We sell handling equipment by catalogue to small press shops and cell builders.
They ask for a small six-axis industrial arm, delivered with an air gripper, to load bushes into bench presses.

1. It carries 6 kg at the tool face, gripper included, with the load's centre 50 mm ahead of that face and 50 mm to the side. The wrist centre reaches 730 mm from the base axis.
2. The base swings at least 150° each way. The three main axes reach 250°/s, the wrist axes 400°/s.
3. Repeatability is ±0.05 mm.
4. Arm and gripper weigh at most 50 kg, for two people to lift. Our decks have four M10 threads, 20 mm deep, on a 166 mm square.
5. The tool face follows ISO 9409-1-31.5-4-M5. At 6 bar the gripper holds steel bushes of 8 to 10 mm and gives them a quarter turn. Customers must be able to replace air hoses without opening the arm.
6. It plugs into our existing cabinet through one 72-contact connector, with 200 V servo supplies, 24 V for brakes, and encoder lines. Every axis holds its position when power fails.
7. It works in oil mist and metal dust at 5 to 40 °C, and is wiped down weekly. No motor or signal wiring may be exposed.
8. Axis positions survive three months unplugged. A fitter can re-zero any axis on site without measuring equipment.
9. It follows ISO 10218-1. The base swing needs a mechanical stop that halts the stretched, loaded arm from full speed.
10. We need 1,200 a year, at no more than €5,500 each for parts and assembly, without cabinet.

We have CNC mills and lathes, sheet-metal and welding shops, a paint line and an assembly hall. We buy from foundries, forges, plastics and rubber moulders, extruders, grinders, heat treaters, electronics assemblers and drive makers.

## Design

## What 6 kg at full stretch asks

The links are 40 mm from J1 to J2, 340 mm of upper arm, a 40 mm rise at the elbow, and 350 mm to the wrist centre. Reach is 40 + 340 + √(350² + 40²) = 732 mm. The tool face lies 75 mm further out.

With estimated link masses (upper arm 8.6 kg, elbow 3.7, forearm 4.4, wrist 2.4), J2 carries most with the arm level: 9.81 × (6 × 0.817 + 2.4 × 0.70 + 4.4 × 0.54 + 3.7 × 0.34 + 8.6 × 0.17) = 115 N m.

±0.05 mm at 817 mm is 13 arc-seconds, so the gears may have practically no backlash.

## Four choices that set the layout

| Question | Taken | Alternative, and why it loses |
|---|---|---|
| Gears | strain-wave | planetary: 3 arc-minutes of backlash is 0.7 mm at the tool |
| Motors | J1 to J5 beside their gears, on 1:1 belts; J6 in line | in line: at J2 the motor would end at least 207 mm from the mid-plane; the belt's cover ends at 111.5 mm |
| Links | gravity die castings | milled from solid: the upper arm alone needs a 456 × 122 × 172 mm block, 26 kg |
| Wiring | through hollow joints | outside: exposed to oil and chips, which the brief rules out |

The cost aim decides the castings: 1,200 a year should repay six sets of dies. It also limits variety. J1 and J2 share one motor type, and J4 to J6 another. One mould makes both upper-arm covers, and one both forearm covers.

Air hoses stay outside, tied to the arm, so a customer can change them.

## Torque and speed at each axis

The motor column is rated torque × ratio × 0.7 for losses; it holds up to 3,000 rpm, and above that the motor's power sets the limit.

| Axis | Static need, N m | Gear rated / peak | Motor gives | Speed | Motor rpm |
|---|---|---|---|---|---|
| J1 | none | 87 / 204 | 167 | 330°/s | 5,500 |
| J2 | 115 | 137 / 333 | 167 | 285°/s | 4,750 |
| J3 | 45 | 63 / 137 | 71 | 355°/s | 4,733 |
| J4 | 8 | 18 / 43 | 18 | 450°/s | 6,000 |
| J5 | 8 | 18 / 43 | 18 | 450°/s | 6,000 |
| J6 | 2.9 | 7 / 23 | 11 | 705°/s | 5,875 |

At the brief's 250°/s, J2 needs 115 × 4.36 / 0.7 = 716 W from its 750 W motor. J3 needs 280 of 400 W, and J4 and J5 at 400°/s need 80 of 100 W.

## Joints that carry the arm

J2, J3 and J5 are forks. A gear with crossed-roller bearing holds the link on the right. A hollow trunnion in a thin ball bearing supports it on the left and lets the wires through. Only the crossed rollers locate the link along the joint's axis; the ball bearing floats, so the two don't fight.

J1, J4 and J5 use complete sealed gear units; J6's unit is closed at the back by its motor's adapter and oil seal. J2 and J3 use bare cup gear sets in a case of our own, because its lid must be notched round the covers' screw bosses. Sleeve and lid centre the gear with 0.01 mm of play, so the casting's bore doesn't have to.

J5 takes a flat size 20 unit. The size 17 unit of equal torque would end 6.5 mm from the mid-plane, inside the J6 motor, which is 20 mm from centre to side.

The turret stands on the J1 shaft's Ø74 end with eight M6 at 9 kN. The turret's cable way is Ø38, so the joint stays shut to 72 kN × (74² + 38²) / (8 × 74) = 840 N m, or about 800 with its screw holes taken off, against about 125 N m static tipping and J2's 333 N m peak.

Sixteen M5 hold the upper arm to its gear: 16 × 12 kN × 0.1 × 25 mm = 480 N m even when greasy. A 4 mm steel ring spreads their heads' load over the aluminium.

## Pieces, materials and processes

| Pieces | Material | Process and what it asks |
|---|---|---|
| Base, turret, upper arm, elbow housing, forearm, wrist body | A356, T6 | gravity die cast over sand cores, milled, painted; walls near 6 mm, 2.5 mm stock on most machined faces, crowned or tapered sides for draft |
| Seven covers | PC-ABS | injection moulded, 3 mm walls, no paint |
| Eleven gaskets | closed-cell foam | die cut |
| J1 shaft; sleeves, seal carriers, hubs, clamp rings and input shafts of J2 and J3; tool flange; stop block | C45 | turned; fits of shafts, sleeves and hubs ground, the shafts' seal tracks hardened |
| Seal rings | 42CrMo4 | turned, hardened, ground |
| Pressure rings | C45 | laser cut |
| J4 shaft, trunnions, gear lids | 7075-T6 | turned |
| Wrist ring, J6 adapter, tool adapter; gripper plate | 6061-T6 | turned; milled |
| Cable tubes | acetal | turned |
| Motor plates | S235 | laser cut, tapped, slotted for belt tension |
| Bottom plate, connector plate, battery cover; tail cover | DC01; 5052 | laser cut, painted |
| Cable brackets, cable bridge, zero plate | stainless 304 | laser cut; the first two bent |
| Stop buffer, stop pad | TPU, 95 Shore A | injection moulded |
| Gripper fingers | C45 | milled |
| Battery board | FR4 | etched, assembled |

Motors with brake and absolute encoder, gears, bearings, belts, pulleys, seals, connector and swivel gripper are bought.

## Two trunks of wire through five joints

Power and signals run in separate sleeved trunks. At J1 they are about 8 mm thick each, in a 24.5 mm lined bore. At J4 they are 5 to 5.5 mm, in 14.5 mm. Both are held on every link, so that no plug takes a joint's twist. Plug pairs in base and elbow let the J1 and J4 belts come off over free wire ends.

## Building and servicing it

1. J1's gear, motor and belt go into the base, then its shaft, bearing, seal and the turret.
2. Upper arm and elbow housing go into their forks. Each gear case closes from the right, and the trunnion slides in from the left.
3. The arm's harnesses are threaded while the elbow is empty. J4's drive, the forearm and the wrist follow.
4. The wrist's harnesses are threaded and its tail is closed, then the base is wired and the other covers close.

The J2, J3 and J5 belts lie under the right covers, J4's under the elbow cap, J1's above the bottom plate. For zeroing, 5 mm pins lock J1, J2, J3 and J5, and flat keys lock J4 and J6.

## Check against the brief

| Need | Verdict |
|---|---|
| 1. 6 kg, 730 mm | met: 732 mm; static torque under rated at every axis |
| 2. Swing and speeds | met for swing, J1, J3 and wrist: ±170°, 330°/s, 355°/s and at least 450°/s; J2 to be tested, since 250°/s with the full load stretched out takes 716 of its motor's 750 W |
| 3. ±0.05 mm | to be tested |
| 4. 50 kg; deck | met by estimate: 44 kg; four M10 on 166 mm, at most 17 mm into the deck |
| 5. Tool face, gripper, hoses | met: four M5 on 31.5 mm; fingers open from 7 to 13 mm, and 40 N at 0.1 friction holds at least 4 N, where a 10 mm bush weighs under 0.01 N per mm of length; swivel 90°, hoses outside |
| 6. Cabinet; holding | one connector, 68 of 72 contacts used; its type, pin order and encoder protocol must be checked against the cabinet; all six motors have brakes, holding torque to be tested |
| 7. Oil mist, dust; wiring | wiring met, all inside; gaskets, lip seals, PC-ABS covers in press oil and cleaner, and running at 5 and 40 °C to be tested; J4's seal track is bare aluminium and must be hard anodised first |
| 8. Positions; zeroing | met on paper: 0.6 mA × 2,160 h = 1.3 Ah, and one AA-size lithium cell holds about 2.4 Ah; the second holds during a change. Pins and keys set zero |
| 9. ISO 10218-1, J1 stop | missed, see below; the standard's other points, such as moving the arm without drive power, are still to be checked |
| 10. €5,500 | not costed; castings, shared motors and shared moulds serve it, but only quotes for dies, parts and assembly can settle it |

The J1 stop is the main weakness. Its boss starts to yield at an estimated 8 kN, five times the drive's 204 / 0.132 = 1.5 kN. But the stretched arm at full speed, with 1 kg m² for the rotor behind its 100:1 gear, brings about ½ × 9 kg m² × 5.76² = 149 J, which bends the stop. Before release J1 needs shock absorbers instead, for which the swing has 20° to spare each way, tested at full speed with the motor still pushing. Until they are fitted, that case rests on the controller's limits and the brake. J3's padded stop isn't a full-speed shock absorber either, and J2 and the wrist have controller limits only. ISO 10218-1 asks that J2 and J3 can be limited too, so before release both need safety-rated limits from the cabinet or, if a check shows that it and the encoders can't give them, stops that take full speed. The model doesn't have these changes yet: it still has the J1 stop that bends, and no full-speed stops at J2 and J3.

Two smaller points stay open. The seal carriers of J2 and J3 clamp across a gap, so their M2.5 screws get only 0.3 N m. That gives about 8 × 0.6 = 4.8 kN, which must be checked against the bearings' side load before release. The life of the twisting wires in J1 to J5 must be tested.

design.py (build123d, millimetres) builds the pieces and their assembly, and ends with product, the parts list, where each made piece names the folder of its shop programs. Its other words: bodies: what moves as one, the first standing still; joins: how the copies of a body hold; joints: a tree, each at 0 in the pose drawn; couples: gears, screws, belts and cables; order: each copy with the way it comes from, and how far; show: about six seconds of the product at work; stands: false if it is held, hung or bolted down; mounted: what a wall, door or bench holds; part_of: the larger machine; yearly: how many are made in a year; spec: the ratings, loads, sizes and flows of such a product; drives: what moves each axis; tools: tool points with their payload; harnesses: wires and cables with their ends, holds and runs, cut to length. Part 1 of 5:

FILE: design.py
"""Six-axis industrial arm, 6 kg payload and 730 mm reach, with its air gripper.

Each link is drawn with X forward, Y to the robot's left and Z up. Belts run under the right covers, the harness under the left ones.
"""
import math
from collections import defaultdict, namedtuple
from functools import cache

from build123d import *


# ---------------------------------------------------------------- axes
SHOULDER_X, SHOULDER_Z = 40, 375  # J2 from the J1 axis and from the deck
ARM_L = 340  # J2 to J3
ELBOW_RISE = 40  # J3 to the J4 line
FOREARM_L = 350  # J3 to the wrist centre, along J4
HAND_L = 75  # wrist centre to the flange face
POSE = {"J1": 14.5, "J2": 30.5, "J3": 27, "J4": 0, "J5": 32.5, "J6": -22}  # from upper arm upright, forearm and hand level
TRAVEL = {"J1": (-170, 170), "J2": (-90, 130), "J3": (-190, 50), "J4": (-200, 200), "J5": (-120, 120), "J6": (-360, 360)}  # the controller's limits
SPEED = {"J1": 330, "J2": 285, "J3": 355, "J4": 450, "J5": 450, "J6": 705}  # J2 is held to its reducer's 4800 rpm
FRONT, REAR, LEFT, RIGHT, UP, DOWN = (1, 0, 0), (-1, 0, 0), (0, 1, 0), (0, -1, 0), (0, 0, 1), (0, 0, -1)

# ---------------------------------------------------------------- castings and covers
WALL = 6
STOCK = 2.5  # on cast faces that are machined
CROWN = 3  # the links' edges bulge by this much at the parting, which gives their draft
COVER_WALL = 3
COVER_FILLET = 1.6  # inside, where a turret cover's dome meets its bottom wall
COVER_SEAT = 4  # under a cover screw's head
FOAM_T, GASKET_T, GASKET_W = 1.5, 1, 5  # closed-cell foam, squeezed by a third when the stops round the screws meet
COLLAR = {3: 5.4, 4: 6.5}  # those stops, as moulded on the covers
EDGE_R = 4  # cast edges of the forks and of the lower arm
LEAD = 0.5  # lead-in chamfers
EDGE_BREAK = 0.3  # milled round the outer machined faces of base, turret, elbow housing and wrist body
PLAY = 0.04  # comes off each pilot
SEAT_FIT, JOURNAL_FIT = -0.02, -0.02  # a support bearing is pressed into an N7 seat, and floats on a g6 journal
SLIDING_SEAT, TIGHT_JOURNAL = 0.01, 0.005  # H7 and k5, in the gear cases
RAMP = (1, 3)  # a seal track's lead-in, 18 degrees: on the radius, along the axis
PITCH = {2.5: 0.45, 3: 0.5, 4: 0.7, 5: 0.8, 6: 1, 8: 1.25, 10: 1.5}
CLEAR = {2.5: 2.9, 3: 3.4, 4: 4.5, 5: 5.5, 6: 6.6, 8: 9, 10: 11}
HEAD = {2.5: (4.5, 2), 3: (5.5, 2.5), 4: (7, 3), 5: (8.5, 4), 6: (10, 5), 8: (13, 6), 10: (16, 8)}  # ISO 4762: across, key
WASHER = {4: (4.3, 9, 0.8), 6: (6.4, 12, 1.6), 10: (10.5, 20, 2)}  # ISO 7089
SHIM_OD, SHIM_T = {3: 6, 4: 8}, 1  # DIN 988

BASE_R, BASE_H, BASE_DRAFT = 99, 199, 3.6
FOOT_HALF, FOOT_T, FOOT_BOLT, NICHE_D = 101, 18, 83, 25
FOOT_BOLT_L = 35
FOOT_BLEND, WIDE_WASHER = 4, (10.5, 28, 4)  # DIN 6340, under the front bolts
BOX_REAR, BOX_HALF, BOX_EDGE = -158, 77, 10
DECK_Z, DECK_T, DECK_WINDOW, DECK_WINDOW_PCD = 60, 12, 30, 152  # carries the J1 reducer and motor from below
SOLE_RECESS, SOLE_T = 6, 2
SOLE = [(-148, -69), (66, -69), (66, 69), (-148, 69)]  # corner centres of the bottom plate
SOLE_SCREWS = SOLE + [(-26, -69), (-26, 69)]
PANEL_T = 4
PANEL = [(-69, 24), (69, 24), (69, 190), (-69, 190)]  # (y, z) of the connector plate's corner screws
PANEL_SCREWS = PANEL + [(-69, 107), (69, 107), (0, 190), (0, 24)]
SOCKET_AT, SOCKET_CUT, SOCKET_HOLES, SOCKET_H, SOCKET_SEAT = (27, 95), (38, 70), (30, 84), 12, 8
EARTH_AT = (27, 166)
SPARE_PORTS, SPARE_PORT = [(52, 32), (30, 32)], (12, 18)  # two air ports, blanked off: this cell runs its tubes outside
HOOD, HOOD_L, BUTTON_D, BUTTON_Z = (54, 104), 72, 21, 29
HATCH_AT, HATCH, HATCH_CUT = (-35, 132), (50, 98), (48, 84)  # the battery cover
HATCH_SCREWS = [(HATCH_AT[0] + y, HATCH_AT[1] + z) for y in (-20, 20) for z in (-47.5, 47.5)]
BOARD_HOLES, BOARD_RIM, BOARD_T, BOARD_LIFT = (37, 73), 4, 1.6, 5
CELL_X, CELL_Y, CELL_PEGS = 9, -22.3, [(-6, 2.75), (6, 49.25)]  # the cell holders' plus pins, and their pegs from there
STOP_X, STOP_D, STOP_H, STOP_PITCH, STOP_SEAT = -132, 24, 16, 12, 15.5
# J1's stop is a steel pin, pressed through a boss in the base's top, under a polyurethane buffer; the two screws hold only the buffer.
# The boss starts to yield at 8 kN, five times the drive's peak. An overrun at full speed bends the stop, and is left to the controller's limits and the brake to prevent.
STOP_CORE, STOP_SHANK = (18, 13), (16, 13)  # across and long, above and below the base's top
STOP_LUG_Z, STOP_LUG_H, STOP_LUG_TIP, STOP_LUG_ROOT, STOP_OVERRUN = 203, 14, (132, 0, 6.3), (75, 0, 40), 2  # the turret's lug cups the buffer so far past either limit
STOP_LUG_BEVEL = (147, 128)  # radii below and above it: the upper arm passes over its tip
ZERO_R, ZERO_ANGLE, ZERO_PLATE, ZERO_PITCH = 116, 163, (8, 22, 1), 13

# Each axis is locked at zero while its encoder is set: J1, J2, J3 and J5 by a pin, J4 and J6 by a key across the joint.
# The pin holes of J3 and J5 lead out of the sealed harness rooms, and are plugged afterwards.
ZERO_PIN, J1_PIN_AT, J4_KEY, J4_KEY_Y = 5, (-114, 0), 5, 43
J3_PIN_AT, J5_PIN_AT, J6_KEY, J6_KEY_R = (-20, -45), (-44, 0), 3, 31  # from the joint's axis

SKIRT_R, SKIRT_Z, LEDGE_Z, SKIRT_ROUND = 109, 201, 212, 4
SKIRT_LUG = [(-113, 0, 6), (-111.5, -10.1, -4), (-94, 0, 13), (-111.5, 10.1, -4)]  # for zeroing J1
HUB_Z, TURRET_FLOOR, NECK_FILLET = 196, 213, 3
HUB_PCD, HUB_BOLTS, HUB_PIN_PCD, HUB_PIN, HUB_WAY = 62, 8, 47, (5, 20), 38  # eight M6 on hard washers, at 9 kN each, keep the turret's joint shut to 800 N m
SADDLE = [(-120, 314), (19, 314), (119, 224), (160, 224), (160, 470), (-120, 470)]  # room for the upper arm between the cheeks
CHEEK = [(SHOULDER_X, SHOULDER_Z, 65), (225, 232, 297), (-32, 150, 40), (24, 150, 40), (363, 205, -299)]
CONE, CONE_BLEND = [(104, LEDGE_Z), (97, 222), (84, 262), (62, 312)], 12
CONE_CORE_TOP = 304  # the core follows the cone this far, so that its wall stays even
ZERO_LUG_R, ZERO_LUG_ANGLE = 72, 135
FORK_GAP, FORK_SEAT, LINK_HALF = 58, 68, 56  # at J2 and J3: inside of the fork, seats in it, link between
CROTCH_Z, CROTCH_R = 188, 50
OVAL = [(0, 152, 58), (0, ARM_L, 56)]
ARM = [(0, 0, 54), OVAL[0], OVAL[1], OVAL[0]]
WAIST_R = 14  # blend from the cover's boss into the lower arm

ELBOW_REAR, ELBOW_NOSE, ELBOW_WALL, ELBOW_BARREL = -68, 77, 8, 104
ELBOW_SQUARE, ELBOW_ROUND = (54.5, -54, 92, 17), (47, -7, 87, 46.5)  # half width, bottom, top, corner: at the cap and at the nose
ELBOW_CHIN = 10  # the bottom drops by this toward the cap
LUG_Y, LUG_FACES, LUG_DRAFT, OVERRUN = 78, (17, 26), 1.5, 1  # J3's stop: a lug whose pad meets the right prong so far past either limit
PRONG_EDGE, PAD_DEPTH, PAD_T = 57.4, 18, 5  # that prong's edges from the J3 axis, and the polyurethane pad that caps the lug
NOSE_FACES = [(96, ELBOW_NOSE), (108, ELBOW_NOSE + 5)]  # across, x: the nose and the lug's buttress clear the forearm's neck
CAP = [(-58, 92), (-95, 78), (-117, 51), (-128, 12), (-127, -25), (-112, -60)]  # the cap's back, from the top down to its crease
CAP_HALF, CAP_CHIN, CAP_ROUND, CAP_CREASE = 54, -62, 16, 8
CAP_SCREWS = [(s * y, z, s * ny, nz) for s in (1, -1) for y, z, ny, nz in ((43, 80, 0.6, 0.8), (48, 18, 1, 0), (45, -52, 0.8, -0.6))]  # y, z, way out

NECK_X, NECK_FLOOR, NECK_SEAT, NECK_PCD = 79, 91, 104, 44
FLARE = [(70, 44), (80, 45), (88, 52), (97, 66), (112, 80)]  # x, radius: the neck widens into the forearm
BLADE = [(113, -27, 16), (165, 0, 49), (FOREARM_L, 0, 45), (165, 0, 49), (113, 27, 16)]
FOREARM = [(85, -24, 16), *BLADE[1:4], (85, 24, 16)]
PRONG_GAP, PRONG_SEAT, PRONG_ROOT, ACCESS_D = 42, 49, 235, 56
WRIST_HALF, WRIST_NOSE, WRIST_TAIL, NOSE_D, NOSE_END = 40, 41, -92, 78, 60
WRIST = [(0, 0, 38.5), (-92, 24, 8), (-92, -24, 8)]
TAIL, TAIL_T = [(-34, -26), (34, -26), (34, 26), (-34, 26)], 2  # corner centres of the hatch over the J6 plugs
TAIL_SCREWS = [(-34, -14), (34, -14), *TAIL[2:]]
WRIST_SEAM, WRIST_NOTCHES = (-8, -37.5), [(-6.5, -20), (-6.5, 20)]  # (x, z) of the seam under the motor's cap, which is cast in one with the body
TIE_BAR, TIE_BAR_D = (-56, 22), 6  # cast across the wrist beside its motor
ADAPTER_T, ADAPTER_PILOT, ADAPTER_SEAT, ADAPTER_O_RINGS = 8, (36, 2), 3.5, (34, 38)  # an O-ring to the motor and one to the reducer
RING_GAP = 0.3  # under the wrist ring's skirt, so that its screws clamp the reducer alone
FLANGE_D, FLANGE_T = 64, 6
ISO_PCD, ISO_SPIGOT, ISO_RECESS, ISO_PIN = 31.5, 40, 20, 5  # ISO 9409-1-31.5-4-M5
ISO_FIT = 0.02  # to the middle of h8 on the spigot, and of H8 in the tool's recess
PIN_SLOT_PLAY, PIN_SLOT_ROOM = 0.03, 0.5  # a pin beside a pilot only clocks turret or tool, in a blind radial slot: play across it, room at its ends and floor

# outline, its seam's distance from the middle, crown height, ridge, screw size, their distance inside the rim, screws near these places
Cover = namedtuple("Cover", "rim seam height ridge m inset near")
TURRET_COVER = Cover(CHEEK, 81, 29.5, [(-3, 170), (-2, 240), (10, 305), (SHOULDER_X, SHOULDER_Z)], 4, 5.5, [(78, 420), (-3, 412), (-54, 321), (-65, 224), (58, 224), (96, 356)])
ARM_COVER = Cover(OVAL, 86, 24.5, [c[:2] for c in OVAL], 4, 6.5, [(-50, 330), (50, 330), (-51, 150), (51, 150), (0, 98)])
FOREARM_COVER = Cover(BLADE, 57, 22.5, [(168, 0), (FOREARM_L, 0)], 3, 5.5, [(x, s * 42) for x in (111, 203, 256, 305) for s in (1, -1)])

# ---------------------------------------------------------------- drives
Bearing = namedtuple("Bearing", "name d od w grams kind", defaults=["thin section ball bearing {}-2RS"])
B6816, B6814 = Bearing("6816", 80, 100, 10, 150), Bearing("6814", 70, 90, 10, 135)
B6812, B6810 = Bearing("6812", 60, 78, 10, 105), Bearing("6810", 50, 65, 7, 52)
B6903, B6800, B688 = Bearing("6903", 17, 30, 7, 18), Bearing("6800", 10, 19, 5, 5), Bearing("688", 8, 16, 5, 4)
CROSSED = "slim crossed roller bearing {}, preloaded, with one-piece rings"
X608, X508 = Bearing("CRBS608", 60, 76, 8, 94, CROSSED), Bearing("CRBS508", 50, 66, 8, 84, CROSSED)

# Every reducer has its ratings; a flange with screws; a body that centres it in its wall; an output face, so far behind the flange's seat,
# with its screws; and so much of the next link under their heads.
MOUNTING = "size ratio rated peak  od flange pcd n m  body  out out_d out_pcd out_n out_m  hub_t out_screw "
# J1, J4, J5, J6: strain-wave units with a crossed-roller output bearing. z = 0 is the flange's seat; the output looks toward +z.
# lid: the housing's length behind its flange.
Reducer = namedtuple("Reducer", MOUNTING + "lid bore in_d in_pcd grams kind")
SIZE25 = Reducer(25, 100, 87, 204, 115, 10, 102, 12, 5, 90, 35.5, 76, 57, 8, 6, 8, 16, lid=5, bore=29, in_d=42, in_pcd=35.5, grams=2100, kind="high-torque hollow-shaft")
SIZE17 = Reducer(17, 80, 18, 43, 79, 6, 71, 12, 3, 62, 42.5, 45, 38, 6, 4, 6, 12, lid=5, bore=19, in_d=32, in_pcd=25.5, grams=1000, kind="hollow-shaft")
# The wrist's fork has room only for a flat gear, so J5 takes the next size for the same torque.
SIZE20 = Reducer(20, 80, 18, 43, 79, 6, 71, 12, 3, 62, 18, 45, 38, 6, 4, 6, 12, lid=9, bore=12, in_d=32, in_pcd=25.5, grams=700, kind="flat")
SIZE14 = Reducer(14, 50, 7, 23, 73, 12, 65, 8, 3, 55, 10, 54, 47, 8, 3, 3, 8, lid=10, bore=8, in_d=33.8, in_pcd=46, grams=520, kind="high-torque")
OUT_PILOT, INPUT_COLLAR, INPUT_THREAD, J6_JOURNAL = 2, 7, 6, 40
WAVE_HUB_D, WAVE_SPAN, END_WASHER = 16, (-19, -12.7), (3.2, 12, 1.5)  # J6's wave generator, clamped against the shoulder of its motor's shaft

# J2, J3: cup sets in a sealed case of the robot's own, drawn with z = 0 on the fork's seat, z toward the belt.
# The sleeve's flange lies from floor to spline_z, and the circular spline on it; case_pcd: the screws that hold the case to the fork.
Cup = namedtuple("Cup", MOUNTING + "teeth_d room depth boss boss_t bore boss_pcd boss_m hub shaft key key_l grams  floor spline_z case_od case_pcd lid_seat o_ring bearing tail")
CUP32 = Cup(32, 100, 137, 333, 110, 14, 100, 12, 5, 88, 46, 60, 50, 16, 5, 9, 20, teeth_d=81.28, room=83, depth=23.8, boss=52, boss_t=6.8, bore=26, boss_pcd=40, boss_m=8,
            hub=31.4, shaft=14, key=5, key_l=14, grams=(445, 178, 267), floor=-2, spline_z=1, case_od=115, case_pcd=100, lid_seat=5, o_ring=86, bearing=X608, tail=B6800)
CUP25 = Cup(25, 80, 63, 137, 85, 10, 75, 12, 4, 76, 36, 50, 40, 8, 5, 4.5, 12, teeth_d=63.5, room=64.5, depth=21.8, boss=40, boss_t=5.3, bore=20, boss_pcd=30, boss_m=6,
            hub=25.1, shaft=11, key=4, key_l=10, grams=(210, 84, 126), floor=-3.5, spline_z=5, case_od=92, case_pcd=85, lid_seat=4.4, o_ring=67, bearing=X508, tail=B688)
CUP_PLAY, CUP_SPIGOT, CUP_SCREWS, CLAMP_T, WAVE_HUB_L = 1.2, 2.5, 8, 2.5, 5
CUP_SET_SCREWS = (-90, 0)  # in the wave generator, whose keyway is at 90
CARRIER_GAP, CARRIER_L, CARRIER_T, CARRIER_RIM, CARRIER_SCREWS = 1, 5.5, 3.5, 1, 8  # the seal carrier: from the link, to the bearing, under its screws, over the bearing
CARRIER_PCD = {CUP32: 82.4, CUP25: 71}  # the heads of its screws pass through the fork's pilot bore
O_CORD, O_GROOVE = 1, (1.5, 0.75)
LID_T, LID_RIM, LID_PLAY, LID_NOSE, CASE_SEAT = 7, 2, 0.7, 36, 3.5
REGISTER, GEAR_PLAY, NOTCH_D = 4, 0.01, 18  # sleeve and lid reach this far over the circular spline; play of each pilot that centres the gear
GREASE_PLUG, GREASE_HEAD, GREASE_SINK = (5, 4), (9, 2.5), 2  # thread and length, head, and its seat under the lid's face
INPUT_SPACER, INPUT_SEAL, SEAL_GAP = 3.5, (20, 26, 4), 0.3
CIRCLIP_T, CIRCLIP_GROOVE = 1.2, (31.4, 1.3)  # DIN 472, 30 x 1.2
WAVE_SPRINGS = {19: (18.6, 15.3, 0.25, 1, 25), 16: (15.6, 12.8, 0.2, 0.9, 20)}  # by bore: outside, inside, strip, fitted height (1.9 free), newtons
PULLEY_SPIGOT, PULLEY_WEB, PULLEY_PCD = (18, 2.2), 3.5, 12  # six M3 clamp the pulley to the shaft's end: 14 N m when greasy, twice the motor's peak
PRESSURE_RING_W, PRESSURE_RING_T = 14, {CUP32: 4, CUP25: 1.5}  # steel between the output screws' heads and the casting

# AC servos with brake and absolute encoder. z = 0 is the flange's face; lengths run back from it.
Motor = namedtuple("Motor", "frame watts torque amps pilot pcd m flange shaft reach key stator brake length grams")
FRAME80 = Motor(80, 750, 2.39, 4.2, 70, 90, 5, 7, 19, 35, 6, 72, 102, 124, 2800)
FRAME60 = Motor(60, 400, 1.27, 2.6, 50, 70, 5, 7, 14, 30, 5, 66, 94, 114, 1600)
FRAME40 = Motor(40, 100, 0.32, 1.0, 30, 46, 4, 5, 8, 25, 3, 47, 71, 87, 600)  # ordered with its sockets in the rear end, an oil seal and a tapped shaft
MOTOR_SEAL, MOTOR_PILOT_H, KEY_START, SHAFT_THREAD = (10, 16, 4), 2.5, 4, 8  # the seal's track ends in a shoulder where the key starts
SOCKET_SINK = 3  # the motors' sockets lie this far inside the frame

# HTD belts, one to one: pitch, teeth of a pulley, width, pitch line to land and to back, groove width and depth, input pulley's spigot and web, motor pulley's hub
Belt = namedtuple("Belt", "pitch teeth width land back groove depth spigot web hub")
HTD5 = Belt(5, 32, 9, 0.57, 1.17, 3, 2.2, 4, 3.5, 10)
HTD3 = Belt(3, 40, 6, 0.38, 0.85, 2, 1.3, 2, 3, 6)

# Motor plates: corner centres and slots about the motor's axis; the slots run along y, toward the reducer.
Plate = namedtuple("Plate", "name corners slots")
J1_PLATE = Plate("J1 motor plate", [(-34, -34), (34, -34), (48, -22), (48, 22), (34, 34), (-34, 34), (-48, 22), (-48, -22)], (2, 3, 6, 7))
J2_PLATE = Plate("J2 motor plate", [(-33, -33), (49, -33), (49, 22), (20, 49), (-20, 49), (-33, 33)], (1, 2, 3, 4))
J3_PLATE = Plate("J3 motor plate", [(-24, -24), (24, -24), (38, -4), (24, 38), (-24, 38), (-38, -4)], (2, 3, 4, 5))
SMALL_PLATE = Plate("Wrist motor plate", [(-15, -15), (15, -15), (28, -8), (15, 15), (-15, 15), (-28, -8)], (2, 5))
PLATE_T, PLATE_R, TENSION = 5, 7, 1.5

# span: between the pulleys; slant: of the belt from the slots; clock: where the motor's sockets look
Drive = namedtuple("Drive", "reducer motor belt plate span slant clock")
DRIVES = {"J1": Drive(SIZE25, FRAME80, HTD5, J1_PLATE, 100, 0, 0), "J2": Drive(CUP32, FRAME80, HTD5, J2_PLATE, 125, 26, 0),
          "J3": Drive(CUP25, FRAME60, HTD5, J3_PLATE, 200, 0, 180), "J4": Drive(SIZE17, FRAME40, HTD3, SMALL_PLATE, 63, 0, 90),
          "J5": Drive(SIZE20, FRAME40, HTD3, SMALL_PLATE, 165, 0, 180)}
# The face that carries each reducer and its motor plate: origin on the joint's axis, z toward the belt.
SEATS = {"J1": Plane((0, 0, DECK_Z), LEFT, DOWN), "J2": Plane((SHOULDER_X, -FORK_SEAT, SHOULDER_Z), FRONT, RIGHT),
         "J3": Plane((0, -FORK_SEAT, ARM_L), FRONT, RIGHT), "J4": Plane((ELBOW_REAR, 0, ELBOW_RISE), RIGHT, REAR),
         "J5": Plane((FOREARM_L, -PRONG_SEAT, 0), DOWN, RIGHT)}

J1_SEAL, J4_SEAL = (78, 100, 10), (58, 80, 8)  # DIN 3760
J1_PILOT, J4_PILOT = 74, 54  # the shafts' ends, from which the seals run up to their tracks
J1_WAY, J4_WAY, BUSH = 32, 28, (1.5, 1.5, 8)  # the harness leaves them through bushes: wall, flange, length
J1_BEARING_Z, J4_BEARING_X = 170, 58
J1_FILLET, J4_FILLET, FOOT_FILLET = 4, 3, 0.8  # the shafts' waists: under the journal, where they bend most, and beside the screw heads on the foot
J1_OUT, J4_OUT = DECK_Z + SIZE25.out, ELBOW_REAR + SIZE17.out
Trunnion = namedtuple("Trunnion", "bearing od flange pcd m pilot reach bore screw")
J2_TRUNNION = Trunnion(B6814, 96, 5, 87, 4, 76, FORK_SEAT - LINK_HALF, 60, 12)
J3_TRUNNION = Trunnion(B6812, 88, 5, 78, 4, 66, FORK_SEAT - LINK_HALF, 50, 12)
J5_TRUNNION = Trunnion(B6810, 72, 4, 63, 3, 54, PRONG_SEAT - WRIST_HALF, 42, 10)
TRUNNIONS = {"J2": Plane((SHOULDER_X, FORK_SEAT, SHOULDER_Z), FRONT, LEFT), "J3": Plane((0, FORK_SEAT, ARM_L), FRONT, LEFT),
             "J5": Plane((FOREARM_L, PRONG_SEAT, 0), UP, LEFT)}
FLOAT = 0.5  # beside a support bearing's inner ring: the reducer's crossed rollers alone locate a link
TUBE_FLANGE = 2

# Cable brackets: x along the upright's face, z away from the wall
BRACKET_W, BRACKET_FOOT, BRACKET_H, BRACKET_T, BRACKET_PITCH, BRACKET_BACK = 20, 5, 20, 1.5, 11, 7
BRACKET_HOLES = [(-BRACKET_PITCH / 2, 0), (BRACKET_PITCH / 2, 0)]
BRACKET_WINDOW = (12, 6, 12)  # wide, high, above the foot
BRACKETS = {"base": [Plane((-46, 52, DECK_Z), REAR, DOWN)], "turret": [Plane((2, FORK_SEAT, 306), UP, LEFT)],
            "upper arm": [Plane((-14, FORK_SEAT, 195), UP, LEFT)], "forearm": [Plane((228, PRONG_SEAT, 12), FRONT, LEFT)]}
BRIDGE, BRIDGE_H, BRIDGE_END, BRIDGE_TIE = Plane((ELBOW_REAR, -36.5, -3), UP, REAR), 41, 52, 42  # carries the wrist's trunks over the J4 belt
BASE_BAR, BASE_TIE = (-149, 51), (-142.5, 57.5, 49)  # a tie bar, cast upright under the deck's corner, and where the harness lies against it
GROMMET_AT, GROMMET_HOLE, GROMMET_BORE, GROMMET_GRIP, GROMMET_LIP, GROMMET_BEAD = [(36, -14), (36, 4)], 13, 6, 3, 1.5, 0.7
GROMMET_WAYS = [(20, -14), (18, -5)]  # slots lead the trunks from the J4 motor's opening, which their plugs pass, into those holes
# Each casting's earth screw: x the way its wire leaves
EARTHS = {"base": Plane((-150, 34, DECK_Z + 5), (0, 0.8, 0.6), REAR), "turret": Plane((-24, FORK_SEAT + 5, 304), UP, LEFT), "upper arm": Plane((-36, FORK_SEAT + 5, 196), UP, LEFT),
          "elbow": Plane((ELBOW_REAR, 31, -46), (0, 0.6, 0.8), REAR), "forearm": Plane((221, PRONG_SEAT + 5, 30), FRONT, LEFT), "wrist": Plane((WRIST_TAIL + 10, -4, 24), LEFT, REAR)}

# ---------------------------------------------------------------- gripper
TOOL_D, TOOL_RECESS, TOOL_T = 66, 5, 7
TOOL_PIN_L, TOOL_PIN_OUT = 12, 3.5  # the spigot centres the tool before the pin enters; the floors of its hole and its slot keep the pin in
EAR_Y, EAR_T, EAR_SCREWS = 18, 8, 12
EAR = [(-15, TOOL_T + 3, 3), (15, TOOL_T + 3, 3), (13, 32, 5), (-10, 53, 7), (-23, 40, 7)]
GRIP_SLANT, GRIP_AT = -45, (6, 3, 24)
GRIP_BODY, GRIP_CAP, GRIP_SINK, GRIP_JOURNAL, GRIP_SWIVEL = (38, 30, 46), (29, 9), 7, (20, 6), 90
GRIP_SCREWS = [(-9, 32), (9, 32)]
GRIP_PORTS = [(0, 7, 6), (12, 7, 6), (-12, 7, 4), (6, 19, 4)]  # x, z, tube: jaws open and close, head left and right
GRIP_ADJUSTERS, GRIP_SIDE_HOLES = [(-13, 21), (-13, 41)], [(-5, 32), (5, 32)]  # (x, z) of the swivel's two stop screws; (y, z) of the spare mounting holes
JAW, JAW_SHUT, JAW_STROKE = (4, 8, 12), 7.5, 3
FINGER_L, FINGER_T, FINGER_TIP, FINGER_LEAD, FINGER_HOLES = 30, 4, 4, 1.5, (3, 8.5)
FITTING_L = 17


# ================================================================ modelling helpers
def polar(r, angle):
    return r * math.cos(math.radians(angle)), r * math.sin(math.radians(angle))


def ring(pcd, n, start=0.0):
    return [polar(pcd / 2, start + 360 * k / n) for k in range(n)]


def corners(w, h, at=(0, 0)):
    return [(at[0] + a * w / 2, at[1] + b * h / 2) for a, b in ((-1, -1), (1, -1), (1, 1), (-1, 1))]


def face_at(way, at):
    """A face that looks along way, at that coordinate. Places on it are (x, y), (x, z) or (y, z) of the link."""
    return {UP: Plane.XY.offset(at), RIGHT: Plane.XZ.offset(-at), FRONT: Plane.YZ.offset(at)}[way]


def outline(circles, inset=0.0):
    """Circles (x, y, r), taken counter-clockwise and joined by tangents. A negative r is a hollow."""
    rounds = [(Vector(x, y), r - inset) for x, y, r in circles]
    pairs = list(zip(rounds, rounds[1:] + rounds[:1]))
    out = [(b - a).normalized().rotate(Axis.Z, -math.degrees(math.acos((ra - rb) / (b - a).length))) for (a, ra), (b, rb) in pairs]
    edges = []
    for k, ((a, ra), (b, rb)) in enumerate(pairs):
        edges.append(Edge.make_tangent_arc(a + out[k - 1] * ra, out[k - 1].rotate(Axis.Z, 90), a + out[k] * ra))
        edges.append(Edge.make_line(a + out[k] * ra, b + out[k] * rb))
    return Wire(edges)


def rounded(points, r):
    return [(x, y, r) for x, y in points]


def prism(circles, plane, length, inset=0.0):
    return Solid.extrude(Face(plane * outline(circles, inset)), plane.z_dir * length)


def across(circles, y0, y1, inset=0.0):
    """A side outline, drawn across the link from y0 to y1."""
    return prism(circles, face_at(RIGHT, y1), y1 - y0, inset)


def crowned(circles, half):
    """A link's body: its side outline at each side face, bulging toward the middle, with stock on both faces."""
    stations = [share * (half + STOCK) for share in (-1, -0.5, 0, 0.5, 1)]
    return Solid.make_loft([face_at(RIGHT, y) * outline(circles, CROWN * (abs(y / half) ** 1.5 - 1)) for y in stations])


def block(x0, x1, y0, y1, z0, z1):
    return Solid.make_box(x1 - x0, y1 - y0, z1 - z0, Plane((x0, y0, z0)))


def rod(at, way, d, length, tip=None):
    plane = Plane(at, z_dir=way)
    return Solid.make_cone(d / 2, tip / 2, length, plane) if tip else Solid.make_cylinder(d / 2, length, plane)


def stepped(z, steps, inside=False, lead=LEAD):
    """A turned profile (r, z) from z through steps (diameter, up to z), with a chamfer on each corner that stands out."""
    way, points = -1 if inside else 1, []
    for k, (d, to) in enumerate(steps):
        r = d / 2
        first = k == 0 or way * (d - steps[k - 1][0]) > 2 * lead
        last = k == len(steps) - 1 or way * (d - steps[k + 1][0]) > 2 * lead
        points += [(r - way * lead, z), (r, z + lead)] if first else [(r, z)]
        points += [(r, to - lead), (r - way * lead, to)] if last else [(r, to)]
        z = to
    return points


def ramped(profile, d, z, ramp=RAMP):
    """A profile whose seal track or journal, of diameter d, ends at z in a lead-in."""
    k = min((k for k, (r, _) in enumerate(profile) if r == d / 2), key=lambda k: abs(profile[k][1] - z))
    out = 1 if z > profile[k][1] else -1
    moved = {k: (d / 2, z - out * ramp[1]), k + out: (d / 2 - ramp[0], z)}
    points = [moved.get(n, p) for n, p in enumerate(profile)]
    return points[:1] + [b for a, b in zip(points, points[1:]) if math.dist(a, b) > 0.001]


def turned(outer, inner=None):
    """The solid between two profiles (r, z)."""
    inner = inner or [(0, outer[0][1]), (0, outer[-1][1])]
    return Solid.revolve(Face(Wire.make_polygon([(r, 0, z) for r, z in [*outer, *inner[::-1]]])), 360, Axis.Z)


# A machined feature. Holes (drill, ream, tap) go in from their spots; recesses (face, pad, pocket, seat, bore, spot) have their floor there,
# as have a slot, which runs between two spots, and a groove, which runs through its spot round the z axis. An oblong is a slot that fits, with a lead-in.
Cut = namedtuple("Cut", "name kind way spots size depth through")


def cut(name, kind, plane, places, size, depth, behind=False, through=False):
    """A feature at places on a plane; the tool comes from the side that the plane looks to, or from behind it."""
    return Cut(name, kind, plane.z_dir * (-1 if behind else 1), [plane.from_local_coords(p) for p in places], size, depth, through)


def tap_drill(feature):
    """Diameter and depth of the hole under a thread."""
    pitch = PITCH[feature.size]
    return feature.size - pitch, feature.depth + (0 if feature.through else 2 * pitch)


def cutter(feature):
    """What a feature takes away."""
    _, kind, way, spots, size, depth, through = feature
    if kind in ("face", "pad"):  # spots are corner centres, size their radius
        plane = Plane(spots[0], z_dir=(spots[1] - spots[0]).cross(spots[2] - spots[1]))
        flat = [tuple(plane.to_local_coords(s))[:2] for s in spots]
        return [Solid.extrude(Face(plane * outline(rounded(flat, size))), way * depth)]
    r = size / 2
    if kind == "slot":
        along = spots[1] - spots[0]
        return [prism([(0, 0, r), (along.length, 0, r)], Plane(spots[0], along, way), depth)]
    if kind == "oblong":
        along = spots[1] - spots[0]
        ends, floor = [(0, 0, r), (along.length, 0, r)], Plane(spots[0], along, way)
        mouth = prism(ends, floor.offset(depth - LEAD), 2 * LEAD, -LEAD)
        return [prism(ends, floor, depth - LEAD) + mouth.chamfer(LEAD, None, mouth.edges().group_by(Axis(spots[0], way))[0])]
    if kind == "groove":
        x, _, z = spots[0]
        return [Plane((0, 0, z), z_dir=way) * turned(*[[(x + s * r, 0), (x + s * r, depth)] for s in (1, -1)])]
    if kind == "bore":
        profile = [(r, 0), (r, depth - LEAD), (r + LEAD, depth)]
    elif kind in ("pocket", "seat", "spot"):
        profile = [(r, 0), (r, depth)]
    elif kind == "tap" and not through:
        core, deep = tap_drill(feature)
        profile = [(core / 2, -deep), (core / 2, -depth), (r, -depth), (r, 0)]
    elif kind == "ream" and not through:
        profile = [(r - 0.1, -depth - 0.6), (r - 0.1, -depth), (r, -depth), (r, 0)]
    else:
        profile = [(r, -depth), (r, 0)]
    return [Plane(s, z_dir=way) * turned(profile) for s in spots]


def machine(features):
    """Takes the features off the part that is being built, one after the other."""
    for feature in features:
        add(cutter(feature), mode=Mode.SUBTRACT)


CENTRE = [(0, 0)]
BOTTOM = (Align.CENTER, Align.CENTER, Align.MIN)
TOP = (Align.CENTER, Align.CENTER, Align.MAX)


# ================================================================ features that the joints share
def motor_plane(joint):
    drive = DRIVES[joint]
    return Plane(SEATS[joint].location * Pos(*polar(drive.span, -90 - drive.slant)))


def plate_slots(plate):
    return [plate.corners[k] for k in plate.slots]


def flange_holes(unit):
    return ring(unit.pcd, unit.n, 0 if isinstance(unit, Cup) else 180 / unit.n)


def fork_holes(unit):
    """J2's case shares the circular spline's screws; J3's has its own, between those."""
    return ring(unit.case_pcd, unit.n, 180 / unit.n) if unit is CUP25 else flange_holes(unit)


def output_holes(unit):
    return ring(unit.out_pcd, unit.out_n)


def pin_slot(name, face, pcd, angle, d, proud):
    """In the underside of the piece that lies on a face, for the pin that stands so far proud of it."""
    ends, depth = [polar(pcd / 2 + s * PIN_SLOT_ROOM, angle) for s in (-1, 1)], proud + PIN_SLOT_ROOM
    return cut(name, "oblong", face.offset(depth), ends, d + PIN_SLOT_PLAY, depth, behind=True)


def drive_openings(joint, wall):
    """Cored holes for a reducer and its motor."""
    drive = DRIVES[joint]
    side = drive.motor.frame + 2 * (TENSION + 1.5)
    r = side / 6
    return [prism(rounded(corners(side - 2 * r, side - 2 * r), r), motor_plane(joint).offset(-wall - 1), wall + 12),
            SEATS[joint] * rod((0, 0, -wall - 1), UP, drive.reducer.body - 2 * STOCK, wall + 12)]


def drive_cuts(joint, wall, sunk):
    """Seat, pilot bore and threads for a reducer and its motor plate, in a wall that lies sunk below the metal round it."""
    seat, unit, plate = SEATS[joint], DRIVES[joint].reducer, DRIVES[joint].plate
    floor, d = unit.floor if isinstance(unit, Cup) else 0, unit.case_od if unit is CUP25 else unit.od  # the rim of J2's sleeve lies over a cored groove
    seats = [cut(f"{joint} reducer seat", "pocket", seat.offset(floor), CENTRE, d + 1, sunk - floor),
             cut(f"{joint} motor plate seat", "pad", motor_plane(joint), plate.corners, PLATE_R + TENSION + 1, sunk)]
    return (seats if sunk else []) + [
        cut(f"{joint} reducer pilot", "bore", seat.offset(-wall - 0.5), CENTRE, unit.body, wall + floor + 0.5, through=True),
        cut(f"{joint} reducer screws", "tap", seat.offset(floor), fork_holes(unit), unit.m, wall + floor, through=True),
        cut(f"{joint} motor plate screws", "tap", motor_plane(joint), plate_slots(plate), 4, wall if wall < 10 else 7.5, through=wall < 10)]


def trunnion_cuts(joint, pin, wall, sunk):
    seat = TRUNNIONS[joint]
    return [cut(f"{joint} trunnion seat", "pocket", seat, CENTRE, pin.od + 2, sunk),
            cut(f"{joint} trunnion pilot", "bore", seat.offset(-wall - 0.5), CENTRE, pin.pilot, wall + 0.5, through=True),
            cut(f"{joint} trunnion screws", "tap", seat, ring(pin.pcd, 6), pin.m, wall, through=True)]


def hub_plane(joint):
    """The face of a forked joint's inner link that lies on the reducer's output."""
    seat = SEATS[joint]
    return Plane((0, seat.origin.Y + DRIVES[joint].reducer.out, 0), seat.x_dir, RIGHT)


def hub_recess(joint):
    """As cast, where the reducer reaches into the link."""
    unit = DRIVES[joint].reducer
    return hub_plane(joint) * rod((0, 0, OUT_PILOT + STOCK), UP, unit.body - 4, unit.out + 3, unit.body - 1)


def hub_cuts(joint, half, bearing):
    """A link between the prongs of a fork: hub for the reducer on the right, bearing seat on the left."""
    unit, hub = DRIVES[joint].reducer, hub_plane(joint)
    shoulder, heads = face_at(RIGHT, half - bearing.w), PRESSURE_RING_W if unit in PRESSURE_RING_T else HEAD[unit.out_m][0]
    return [cut(f"{joint} room for the reducer", "pocket", hub.offset(OUT_PILOT), CENTRE, unit.body + 2, half + hub.origin.Y - OUT_PILOT),
            cut(f"{joint} output pilot", "bore", hub, CENTRE, unit.out_d, OUT_PILOT),
            cut(f"{joint} output screws", "drill", hub, output_holes(unit), CLEAR[unit.out_m], unit.hub_t + 1, through=True),
            cut(f"{joint} bearing seat", "bore", shoulder, CENTRE, bearing.od + SEAT_FIT, bearing.w, behind=True),
            cut(f"{joint} bearing shoulder", "pocket", shoulder.offset(4), CENTRE, bearing.od - 5, 4, behind=True),
            cut(f"{joint} seat of the output screws", "pocket", hub.offset(-unit.hub_t), CENTRE, unit.out_pcd + heads + 1, unit.out_m + 4, behind=True)]


def bracket_cuts(body, sunk):
    return [c for seat in BRACKETS[body] for c in (cut("cable bracket seat", "pad", seat, corners(BRACKET_W - 6, 8, (0, 2)), 6.5, sunk),
                                                   cut("cable bracket screws", "tap", seat, BRACKET_HOLES, 3, 5.5))]


def earth_boss(link):
    return EARTHS[link] * rod((0, 0, -3), UP, 11, 3 + STOCK, 10)


def earth_cuts(link, sunk, wall=0):
    """A bare seat and a thread, blind unless it goes through a wall."""
    thread = cut("earth screw", "tap", EARTHS[link], CENTRE, 4, wall or 8.5, through=bool(wall))
    return [cut("earth screw's seat", "spot", EARTHS[link], CENTRE, 12, sunk), thread] if sunk else [thread]


def cover_screws(cover):
    """(x, z, way out x, way out z) of a cover's screws, on the line that runs inside its rim."""
    line, spots = outline(cover.rim, cover.inset), []
    for near in cover.near:
        at = line.closest_points(Vertex(*near, 0))[0]
        out = (outline(cover.rim).closest_points(Vertex(*at))[0] - at).normalized()
        spots.append((round(at.X, 1), round(at.Y, 1), out.X, out.Y))
    return spots


def cover_bosses(cover, length):
    """Cast bosses behind both covers' screws, run into the wall."""
    r = cover.inset - 0.8
    lobes = [[(x, z, r), (x + 9 * nx, z + 9 * nz, r + 3)] for x, z, nx, nz in cover_screws(cover)]
    return [across(lobe, *sorted((s * (cover.seam - length), s * (cover.seam + 10)))) for lobe in lobes for s in (1, -1)]


def cover_cuts(cover, field, above=STOCK):
    """Both seam faces and their threads."""
    spots = [s[:2] for s in cover_screws(cover)]
    return [c for s in (-1, 1) for c in (cut("cover face", "face" if above == STOCK else "pad", face_at(RIGHT, s * cover.seam), field, 10.5, above, behind=s > 0),
                                         cut("cover screws", "tap", face_at(RIGHT, s * cover.seam), spots, cover.m, 2 * cover.m + 0.7, behind=s > 0))]


def forked(skin, gap, radius=0):
    """A link's body less the gap of its fork, with the gap's edges rounded."""
    with BuildPart() as fork:
        add(skin)
        add(gap, mode=Mode.SUBTRACT)
        if radius:
            inside = [f for f in fork.faces() if f.geom_type in (GeomType.PLANE, GeomType.CYLINDER) and gap.shell().distance_to(f.center()) < 0.01]
            fillet([e for f in inside for e in f.edges() if sum(e in g.edges() for g in inside) == 1], radius)
    return fork.part


# ================================================================ base
def foot_blend():
    """Between the drum's front half and the foot."""
    r = BASE_R + BASE_DRAFT * (1 - (FOOT_T + 2 * FOOT_BLEND) / BASE_H) + FOOT_BLEND
    with BuildPart() as blend:
        with BuildSketch(Plane.YZ):
            with Locations((-r, FOOT_T - 1)):
                Rectangle(2 * FOOT_BLEND, FOOT_BLEND + 1, align=(Align.MIN, Align.MIN))
            with Locations((-r, FOOT_T + FOOT_BLEND - 0.1)):
                Circle(FOOT_BLEND, mode=Mode.SUBTRACT)
        revolve(axis=Axis.Z, revolution_arc=180)
    return blend.part


@cache
def base_skin():
    top = BASE_H + STOCK
    box = rounded([(BOX_REAR + 2, 4 - BOX_HALF), (-40, 4 - BOX_HALF), (-40, BOX_HALF - 4), (BOX_REAR + 2, BOX_HALF - 4)], 4)
    foot = rounded(corners(2 * FOOT_BOLT, 2 * FOOT_BOLT), FOOT_HALF - FOOT_BOLT)
    with BuildPart() as base:
        add(Rot(0, 0, 180) * rod((0, 0, -STOCK), UP, 2 * (BASE_R + BASE_DRAFT), top + STOCK, 2 * BASE_R))
        add(Solid.make_loft([face_at(UP, -STOCK) * outline(box, -BASE_DRAFT), face_at(UP, top) * outline(box)], ruled=True))
        fillet([e for e in base.edges() if e.length > BASE_H and -75 < e.center().X < -50 and e.bounding_box().size.Z > BASE_H], 14)
        add([rod((-FOOT_BOLT, s * FOOT_BOLT, FOOT_T - 3), UP, NICHE_D, BASE_H, NICHE_D + 2 * BASE_DRAFT) for s in (-1, 1)], mode=Mode.SUBTRACT)  # over the rear bolts
        with BuildSketch(face_at(FRONT, -FOOT_BOLT)):  # the box's upper edges
            with Locations((0, top)):
                Rectangle(4 * BOX_HALF, 2 * BOX_EDGE)
            with Locations((0, top / 2)):
                RectangleRounded(2 * BOX_HALF + 0.6, top + 0.6, BOX_EDGE, mode=Mode.SUBTRACT)
        extrude(amount=BOX_REAR, mode=Mode.SUBTRACT)
        add(foot_blend() & prism(foot, Plane.XY, 2 * FOOT_T, 3))
        add(Solid.make_loft([face_at(UP, z) * outline(foot, inset) for z, inset in ((-STOCK, 0), (FOOT_T - 2, 0.5), (FOOT_T, 2.5))], ruled=True))
    return base.part


@cache
def base_room():
    """Everything inside."""
    inner = BOX_HALF - WALL + 1
    with BuildPart() as room:
        add(rod((0, 0, FOOT_T), UP, 2 * (BASE_R - WALL + 3), BASE_H - WALL - 2 - FOOT_T, 2 * (BASE_R - WALL)))
        add(prism(rounded(corners(186, 2 * inner - 20, (-49, 0)), 10), face_at(UP, FOOT_T), BASE_H - WALL - 2 - FOOT_T))
        add(prism(rounded(corners(192, 114, (-42, 0)), 10), face_at(UP, -STOCK - 1), FOOT_T + STOCK + 1))
        add([rod((-FOOT_BOLT, s * FOOT_BOLT, 10), UP, NICHE_D + 11, BASE_H, NICHE_D + 11 + 2 * BASE_DRAFT) for s in (-1, 1)], mode=Mode.SUBTRACT)
        add(prism(rounded(corners(114, 138, (0, 107)), 6), face_at(FRONT, BOX_REAR - 8), 20))
        add([prism([(x, y, 6.5), (x, 1.2 * y, 9)], face_at(UP, -10), FOOT_T + 10) for x, y in SOLE_SCREWS], mode=Mode.SUBTRACT)
        with BuildSketch(face_at(UP, DECK_Z - STOCK)):  # the deck leaves a way for the harness on the left
            Polygon((-150, -110), (110, -110), (110, 110), (-62, 110), (-62, 54), (-150, 54), align=None)
        extrude(amount=DECK_T + STOCK, mode=Mode.SUBTRACT)
        add(rod((0, 0, J1_BEARING_Z - 5), UP, B6816.od + 10, 40, B6816.od + 16), mode=Mode.SUBTRACT)
        add(prism([(STOP_X, 0, STOP_SHANK[0] + 2), (*J1_PIN_AT, 8)], face_at(UP, BASE_H - STOP_SHANK[1]), STOP_SHANK[1]), mode=Mode.SUBTRACT)  # under the stop and the zeroing hole
        add(rod((*BASE_BAR, FOOT_T - 2), UP, TIE_BAR_D + 1, DECK_Z + DECK_T - FOOT_T), mode=Mode.SUBTRACT)
        add(drive_openings("J1", DECK_T))
        add([rod((x, y, DECK_Z - STOCK - 1), UP, DECK_WINDOW, DECK_T + STOCK + 2) for x, y in ring(DECK_WINDOW_PCD, 8, 0) if x > -1])
        add(turned(stepped(J1_BEARING_Z - 8, [(B6816.od - 10, J1_BEARING_Z + STOCK), (B6816.od - 2 * STOCK, BASE_H + STOCK + 1)])))
    return room.part


ZERO_PLACE = Rot(0, 0, ZERO_ANGLE) * Pos(ZERO_R, 0, BASE_H)
ZERO_HOLES = [(0, -ZERO_PITCH / 2), (0, ZERO_PITCH / 2)]
STOP_HOLES = [(0, -STOP_PITCH / 2), (0, STOP_PITCH / 2)]
FOOT_HOLES = corners(2 * FOOT_BOLT, 2 * FOOT_BOLT)
FOOT_SEAT = FOOT_T - 2


def base_cuts():
    floor, top, rear, sole = Plane.XY, face_at(UP, BASE_H), face_at(FRONT, BOX_REAR), face_at(UP, SOLE_RECESS)
    return [cut("foot", "face", floor, corners(264, 200, (-32, 0)), 8, STOCK, behind=True),
            cut("recess for the bottom plate", "pad", sole, SOLE, 7, SOLE_RECESS, behind=True),
            cut("bottom plate screws", "tap", sole, SOLE_SCREWS, 4, 8.7, behind=True),
            cut("foot bolts", "drill", floor, FOOT_HOLES, CLEAR[10], FOOT_T, behind=True, through=True),
            cut("foot dowels", "ream", floor, [(88, 0), (0, -88)], 6, 10, behind=True),
            *drive_cuts("J1", DECK_T, STOCK), *bracket_cuts("base", STOCK),
            cut("top", "face", top, corners(256, 190, (-32, 0)), 8, STOCK),
            cut("J1 bearing and seal", "bore", face_at(UP, J1_BEARING_Z), CENTRE, B6816.od + SEAT_FIT, BASE_H - J1_BEARING_Z),
            cut("J1 bearing shoulder", "pocket", face_at(UP, J1_BEARING_Z - 6), CENTRE, B6816.od - 5, 6),
            cut("stop block", "ream", top, [(STOP_X, 0)], *STOP_SHANK, through=True),
            cut("J1 zeroing hole", "ream", top, [J1_PIN_AT], ZERO_PIN, 8),
            cut("zero plate screws", "tap", Plane(ZERO_PLACE), ZERO_HOLES, 3, 6),
            cut("seats of the foot bolts", "spot", face_at(UP, FOOT_SEAT), FOOT_HOLES[::3], NICHE_D - 3, FOOT_T - FOOT_SEAT + 1),
            cut("seats of the wide washers", "spot", face_at(UP, FOOT_SEAT), FOOT_HOLES[1:3], WIDE_WASHER[1] + 1, FOOT_T - FOOT_SEAT + FOOT_BLEND),
            cut("rear face", "face", rear, corners(156, 192, (0, BASE_H / 2)), 8, STOCK + BASE_DRAFT + 0.4, behind=True),
            cut("connector plate screws", "tap", rear, PANEL_SCREWS, 4, 8, behind=True), *earth_cuts("base", 0, 9.5)]


def make_base():
    with BuildPart() as base:
        add(base_skin())
        add(base_room(), mode=Mode.SUBTRACT)
        machine(base_cuts())
    return base.part


# ================================================================ turret
ZERO_LUG = polar(ZERO_LUG_R, ZERO_LUG_ANGLE)
CHEEK_LUG = (SHOULDER_X + ZERO_LUG[0], SHOULDER_Z + ZERO_LUG[1])
CHEEK_LUG_Y = 70
NECK_D = 94  # reaches into the base, above the seal

def skirt_cone(inset, z0):
    with BuildPart() as cone:
        with BuildSketch(Plane.YZ):
            with BuildLine():
                flank = Spline([(r - inset, z) for r, z in CONE])
                Polyline(flank @ 1, (0, CONE[-1][1]), (0, z0), (CONE[0][0] - inset, z0), flank @ 0)
            make_face()
        revolve(axis=Axis.Z)
    return cone.part


def turret_lug():
    """Meets the stop with a hollow on either side, and is drafted from the parting."""
    (x, y), half = polar(-STOP_X, 180 - TRAVEL["J1"][1] - STOP_OVERRUN), STOP_LUG_ROOT[2] + 1
    with BuildPart() as lug:
        add(prism([STOP_LUG_ROOT, (x, -y, -STOP_D / 2), STOP_LUG_TIP, (x, y, -STOP_D / 2)], face_at(UP, STOP_LUG_Z), STOP_LUG_H))
        with BuildSketch(Plane.YZ), Locations((0, STOP_LUG_Z)):
            Polygon((0, 0), (half, 1), (half, STOP_LUG_H - 1), (0, STOP_LUG_H), (-half, STOP_LUG_H - 1), (-half, 1), align=None)
        extrude(amount=2 * SKIRT_R, mode=Mode.INTERSECT)
        with Locations(Pos(0, 0, STOP_LUG_Z - 1) * Rot(0, 0, 180)):
            Cone(*STOP_LUG_BEVEL, STOP_LUG_H + 2, align=BOTTOM, mode=Mode.INTERSECT)
    return lug.part


@cache
def turret_skin():
    side, low = TURRET_COVER.seam + STOCK, SKIRT_Z - 3 * STOCK
    with BuildPart() as turret:
        add(skirt_cone(0, low))
        add(saddle(), mode=Mode.SUBTRACT)
        add(forked(crowned(CHEEK, TURRET_COVER.seam), saddle(), EDGE_R))
        add(block(-150, 150, -side, side, LEDGE_Z - 1, 500), mode=Mode.INTERSECT)
        with BuildSketch(Plane.YZ) as skirt:
            Polygon((0, low), (SKIRT_R, low), (SKIRT_R, LEDGE_Z + STOCK), (70, LEDGE_Z + 2 * STOCK), (0, LEDGE_Z + 2 * STOCK), align=None)
            fillet(skirt.vertices().sort_by_distance((SKIRT_R, LEDGE_Z, 0))[0], SKIRT_ROUND)
        revolve(axis=Axis.Z)
        add(rod((0, 0, HUB_Z - OUT_PILOT - 2 * STOCK), UP, 98, 8))
        add(prism(SKIRT_LUG, face_at(UP, 204), 16))
        add(turret_lug())
        cone, back = [turret.faces().filter_by(kind).edges() for kind in (GeomType.REVOLUTION, GeomType.BSPLINE)]
        fillet([e for e in cone if e in back and e.center().X < 0], CONE_BLEND)
        add(across([(*CHEEK_LUG, 7), (SHOULDER_X + 0.7 * ZERO_LUG[0], SHOULDER_Z + 0.7 * ZERO_LUG[1], 14)], FORK_GAP + 1, CHEEK_LUG_Y))
    return turret.part


def saddle(grow=0.0, half=FORK_GAP):
    with BuildPart() as gap:
        with BuildSketch(Plane.XZ) as side:
            Polygon(*SADDLE, align=None)
            fillet(side.vertices().sort_by_distance(SADDLE[1])[0], 10)
            if grow:
                offset(amount=grow)
        extrude(amount=half, both=True)
        if not grow:
            fillet([e for e in gap.edges() if abs(e.center().Y) > half - 1 and 230 < e.center().Z < 320], 5)
    return gap.part


@cache
def turret_room():
    """Everything inside."""
    seam, sill = TURRET_COVER.seam, LEDGE_Z + WALL
    with BuildPart() as room:
        add(skirt_cone(WALL + 1, SKIRT_Z))
        add(block(-150, 150, -52, 52, TURRET_FLOOR, CONE_CORE_TOP), mode=Mode.INTERSECT)
        add(across(CHEEK, -seam - STOCK - 1, seam + STOCK + 1, WALL - 0.5) & block(-150, 150, -100, 100, TURRET_FLOOR, 500))
        add([block(-150, 150, seam - 10, 100, 190, sill), block(-150, 150, -100, -FORK_SEAT, 190, sill)], mode=Mode.SUBTRACT)
        add(saddle(WALL, FORK_SEAT + STOCK), mode=Mode.SUBTRACT)
        add(block(-150, 150, -FORK_SEAT - STOCK, -FORK_GAP, 190, 330), mode=Mode.SUBTRACT)  # the motor's wall
        add(block(-150, 150, FORK_GAP + 2, FORK_SEAT + STOCK, 290, 330), mode=Mode.SUBTRACT)  # carries the cable bracket
        add(SEATS["J2"].offset(CUP32.floor - 1) * make_ring(CUP32.od - 2, CUP32.case_od + 3, 8))  # room for the sleeve's rim
        add([*cover_bosses(TURRET_COVER, 17), earth_boss("turret")], mode=Mode.SUBTRACT)
        add([rod((x, y, FRONT_PLUG_Z - WALL + 1), UP, PLUG_D + 7, 20, PLUG_D + 9) for x, y in PLUG_SEATS[FRONT_PLUG_Z]], mode=Mode.SUBTRACT)
        add(drive_openings("J2", FORK_SEAT - FORK_GAP))
        add(rod((SHOULDER_X, FORK_GAP - 1, SHOULDER_Z), LEFT, J2_TRUNNION.pilot - 2 * STOCK, 20))
        add(turned([(HUB_WAY / 2 - STOCK, HUB_Z - 12), (HUB_WAY / 2 - STOCK, TURRET_FLOOR - 6), (HUB_WAY / 2 + 4, TURRET_FLOOR + 1)]))  # the cable way opens in a funnel
    return room.part


HUB_SCREWS, HUB_PIN_ANGLE = ring(HUB_PCD, HUB_BOLTS, 180 / HUB_BOLTS), -180 / HUB_BOLTS
HUB_PIN_AT = [polar(HUB_PIN_PCD / 2, HUB_PIN_ANGLE)]
HUB_HEADS, SADDLE_Z, PLUG_D, PLUG_HEAD = TURRET_FLOOR - 2, SADDLE[0][1], 13, (15, 1)
HUB_SEAT = HUB_HEADS - WASHER[6][2]
FRONT_PLUG_Z = 298  # the two front screws are reached through the saddle's slope
PLUG_SEATS = {SADDLE_Z - PLUG_HEAD[1]: HUB_SCREWS[1:-1], FRONT_PLUG_Z: [HUB_SCREWS[0], HUB_SCREWS[-1]]}


def turret_cuts():
    hub, wall, sunk = face_at(UP, HUB_Z), FORK_SEAT - FORK_GAP, TURRET_COVER.seam - FORK_SEAT
    field = [(-80, LEDGE_Z + 10.5), (80, LEDGE_Z + 10.5), (102, 380), (80, 434), (0, 434), (-60, 350)]
    return [cut("hub", "face", hub.offset(-OUT_PILOT), corners(200, 200), 12, 2 * STOCK, behind=True),
            cut("pilot for the J1 shaft", "bore", hub, CENTRE, J1_PILOT, OUT_PILOT, behind=True),
            cut("cable way", "pocket", face_at(UP, TURRET_FLOOR + 1), CENTRE, HUB_WAY, TURRET_FLOOR + 1 - HUB_Z, behind=True),
            cut("hub screws", "drill", hub, HUB_SCREWS, CLEAR[6], TURRET_FLOOR - HUB_Z, behind=True, through=True),
            pin_slot("hub dowel's slot", hub, HUB_PIN_PCD, HUB_PIN_ANGLE, HUB_PIN[0], HUB_PIN[1] / 2),
            *[cut("seats of the plugs", "spot", face_at(UP, z), spots, PLUG_HEAD[0] + 0.5, SADDLE_Z - z) for z, spots in PLUG_SEATS.items()],
            cut("way to the hub screws and their seats", "spot", face_at(UP, HUB_SEAT), HUB_SCREWS, PLUG_D, SADDLE_Z - HUB_SEAT),
            cut("J1 zeroing hole", "ream", face_at(UP, 204), [J1_PIN_AT], ZERO_PIN, 16, behind=True, through=True),
            cut("mark for the zero plate", "slot", face_at(UP, SKIRT_Z + 4), [polar(SKIRT_R + r, ZERO_ANGLE) for r in (2, -0.3)], 1.5, 4, behind=True),
            *cover_cuts(TURRET_COVER, field, SKIRT_R - TURRET_COVER.seam + 1),
            *drive_cuts("J2", wall, sunk), *trunnion_cuts("J2", J2_TRUNNION, wall, STOCK), *bracket_cuts("turret", STOCK), *earth_cuts("turret", STOCK),
            cut("J2 zeroing hole", "drill", face_at(RIGHT, CHEEK_LUG_Y), [CHEEK_LUG], 5, CHEEK_LUG_Y - FORK_GAP, behind=True, through=True)]


def make_turret():
    with BuildPart() as turret:
        add(turret_skin())
        add(turret_room(), mode=Mode.SUBTRACT)
        with BuildSketch(Plane.XZ) as under:  # the skirt's underside
            with Locations((NECK_D / 2, SKIRT_Z)):
                Rectangle(SKIRT_R + 3 - NECK_D / 2, 20, align=(Align.MIN, Align.MAX))
            fillet(under.vertices().sort_by_distance((NECK_D / 2, SKIRT_Z, 0))[0], NECK_FILLET)
        revolve(axis=Axis.Z, mode=Mode.SUBTRACT)
        machine(turret_cuts())
    return turret.part


# ================================================================ upper arm
def waist(inset=0.0):
    """What is scooped off each side below the cover's boss, so that the lower arm fits between the cheeks."""
    _, z, r = OVAL[0]
    with BuildPart() as scoop:
        with BuildSketch(face_at(UP, z)) as section:
            Polygon((r + 0.5 - inset, 95), (r + 2 - inset, LINK_HALF - inset), (260, LINK_HALF - inset), (260, 95), align=None)
            fillet(section.vertices().sort_by_distance((r, LINK_HALF, 0))[0], WAIST_R + inset)
        revolve(axis=Axis((0, 0, z), LEFT), revolution_arc=180)
    return [scoop.part, scoop.part.mirror(Plane.XZ)]


@cache
def arm_skin():
    with BuildPart() as arm:
        add(crowned(ARM, ARM_COVER.seam))
        add(waist(), mode=Mode.SUBTRACT)
        flanks = arm.faces().filter_by(GeomType.BSPLINE)
        fillet([e for e in arm.edges() if sum(e in f.edges() for f in flanks) == 1 and abs(e.center().Y) < ARM_COVER.seam], EDGE_R)
        add(hub_recess("J2"), mode=Mode.SUBTRACT)
    return forked(arm.part, crotch(), EDGE_R)


def crotch(grow=0.0):
    with BuildPart() as gap:
        with BuildSketch(Plane.YZ):
            with Locations((0, CROTCH_Z + 200)):
                RectangleRounded(2 * (FORK_GAP + grow), 400 + 2 * grow, CROTCH_R + grow)
        extrude(amount=80, both=True)
    return gap.part


@cache
def arm_room():
    """Everything inside."""
    side, hub = ARM_COVER.seam + STOCK + 1, hub_plane("J2").origin.Y + CUP32.hub_t + 1
    with BuildPart() as room:
        add(across(ARM, -side, side, WALL - 0.5))
        add(waist(WALL - 0.5), mode=Mode.SUBTRACT)
        add(crotch(WALL), mode=Mode.SUBTRACT)
        add(block(-80, 80, -FORK_SEAT - STOCK, -FORK_GAP, 70, 420), mode=Mode.SUBTRACT)  # the motor's wall
        add(block(-80, 80, FORK_GAP, FORK_SEAT + STOCK, 178, 420), mode=Mode.SUBTRACT)
        add([block(-80, 80, 40, 60, 204, 260), block(-80, 80, -60, -40, 204, 260)], mode=Mode.SUBTRACT)  # roots of the prongs
        add(rod((0, hub, 0), RIGHT, 102, LINK_HALF + hub), mode=Mode.SUBTRACT)
        add(rod((0, LINK_HALF - B6814.w - 3, 0), LEFT, 102, 12), mode=Mode.SUBTRACT)
        add([*cover_bosses(ARM_COVER, 15), earth_boss("upper arm")], mode=Mode.SUBTRACT)
        add(drive_openings("J3", FORK_SEAT - FORK_GAP))
        add(rod((0, FORK_GAP - 1, ARM_L), LEFT, J3_TRUNNION.pilot - 2 * STOCK, 20))
        add(rod((0, 30, 0), LEFT, B6814.od - 10, LINK_HALF - 29))
    return room.part


def arm_cuts():
    wall, sunk = FORK_SEAT - FORK_GAP, ARM_COVER.seam - FORK_SEAT
    return [*cover_cuts(ARM_COVER, corners(110, 300, (0, 244))), *drive_cuts("J3", wall, sunk),
            *trunnion_cuts("J3", J3_TRUNNION, wall, STOCK), *bracket_cuts("upper arm", STOCK), *earth_cuts("upper arm", STOCK), *hub_cuts("J2", LINK_HALF, B6814),
            cut("J3 zeroing hole", "ream", face_at(RIGHT, FORK_SEAT + STOCK), [(J3_PIN_AT[0], ARM_L + J3_PIN_AT[1])], ZERO_PIN, wall + STOCK, behind=True, through=True),
            cut("J2 zeroing hole", "drill", face_at(RIGHT, LINK_HALF), [ZERO_LUG], 5, 4, behind=True)]


def make_upper_arm():
    with BuildPart() as arm:
        add(arm_skin())
        add(arm_room(), mode=Mode.SUBTRACT)
        machine(arm_cuts())
    return arm.part


# ================================================================ elbow housing
def eased(x, x0, x1):
    t = min(max((x - x0) / (x1 - x0), 0), 1)
    return t * t * (3 - 2 * t)
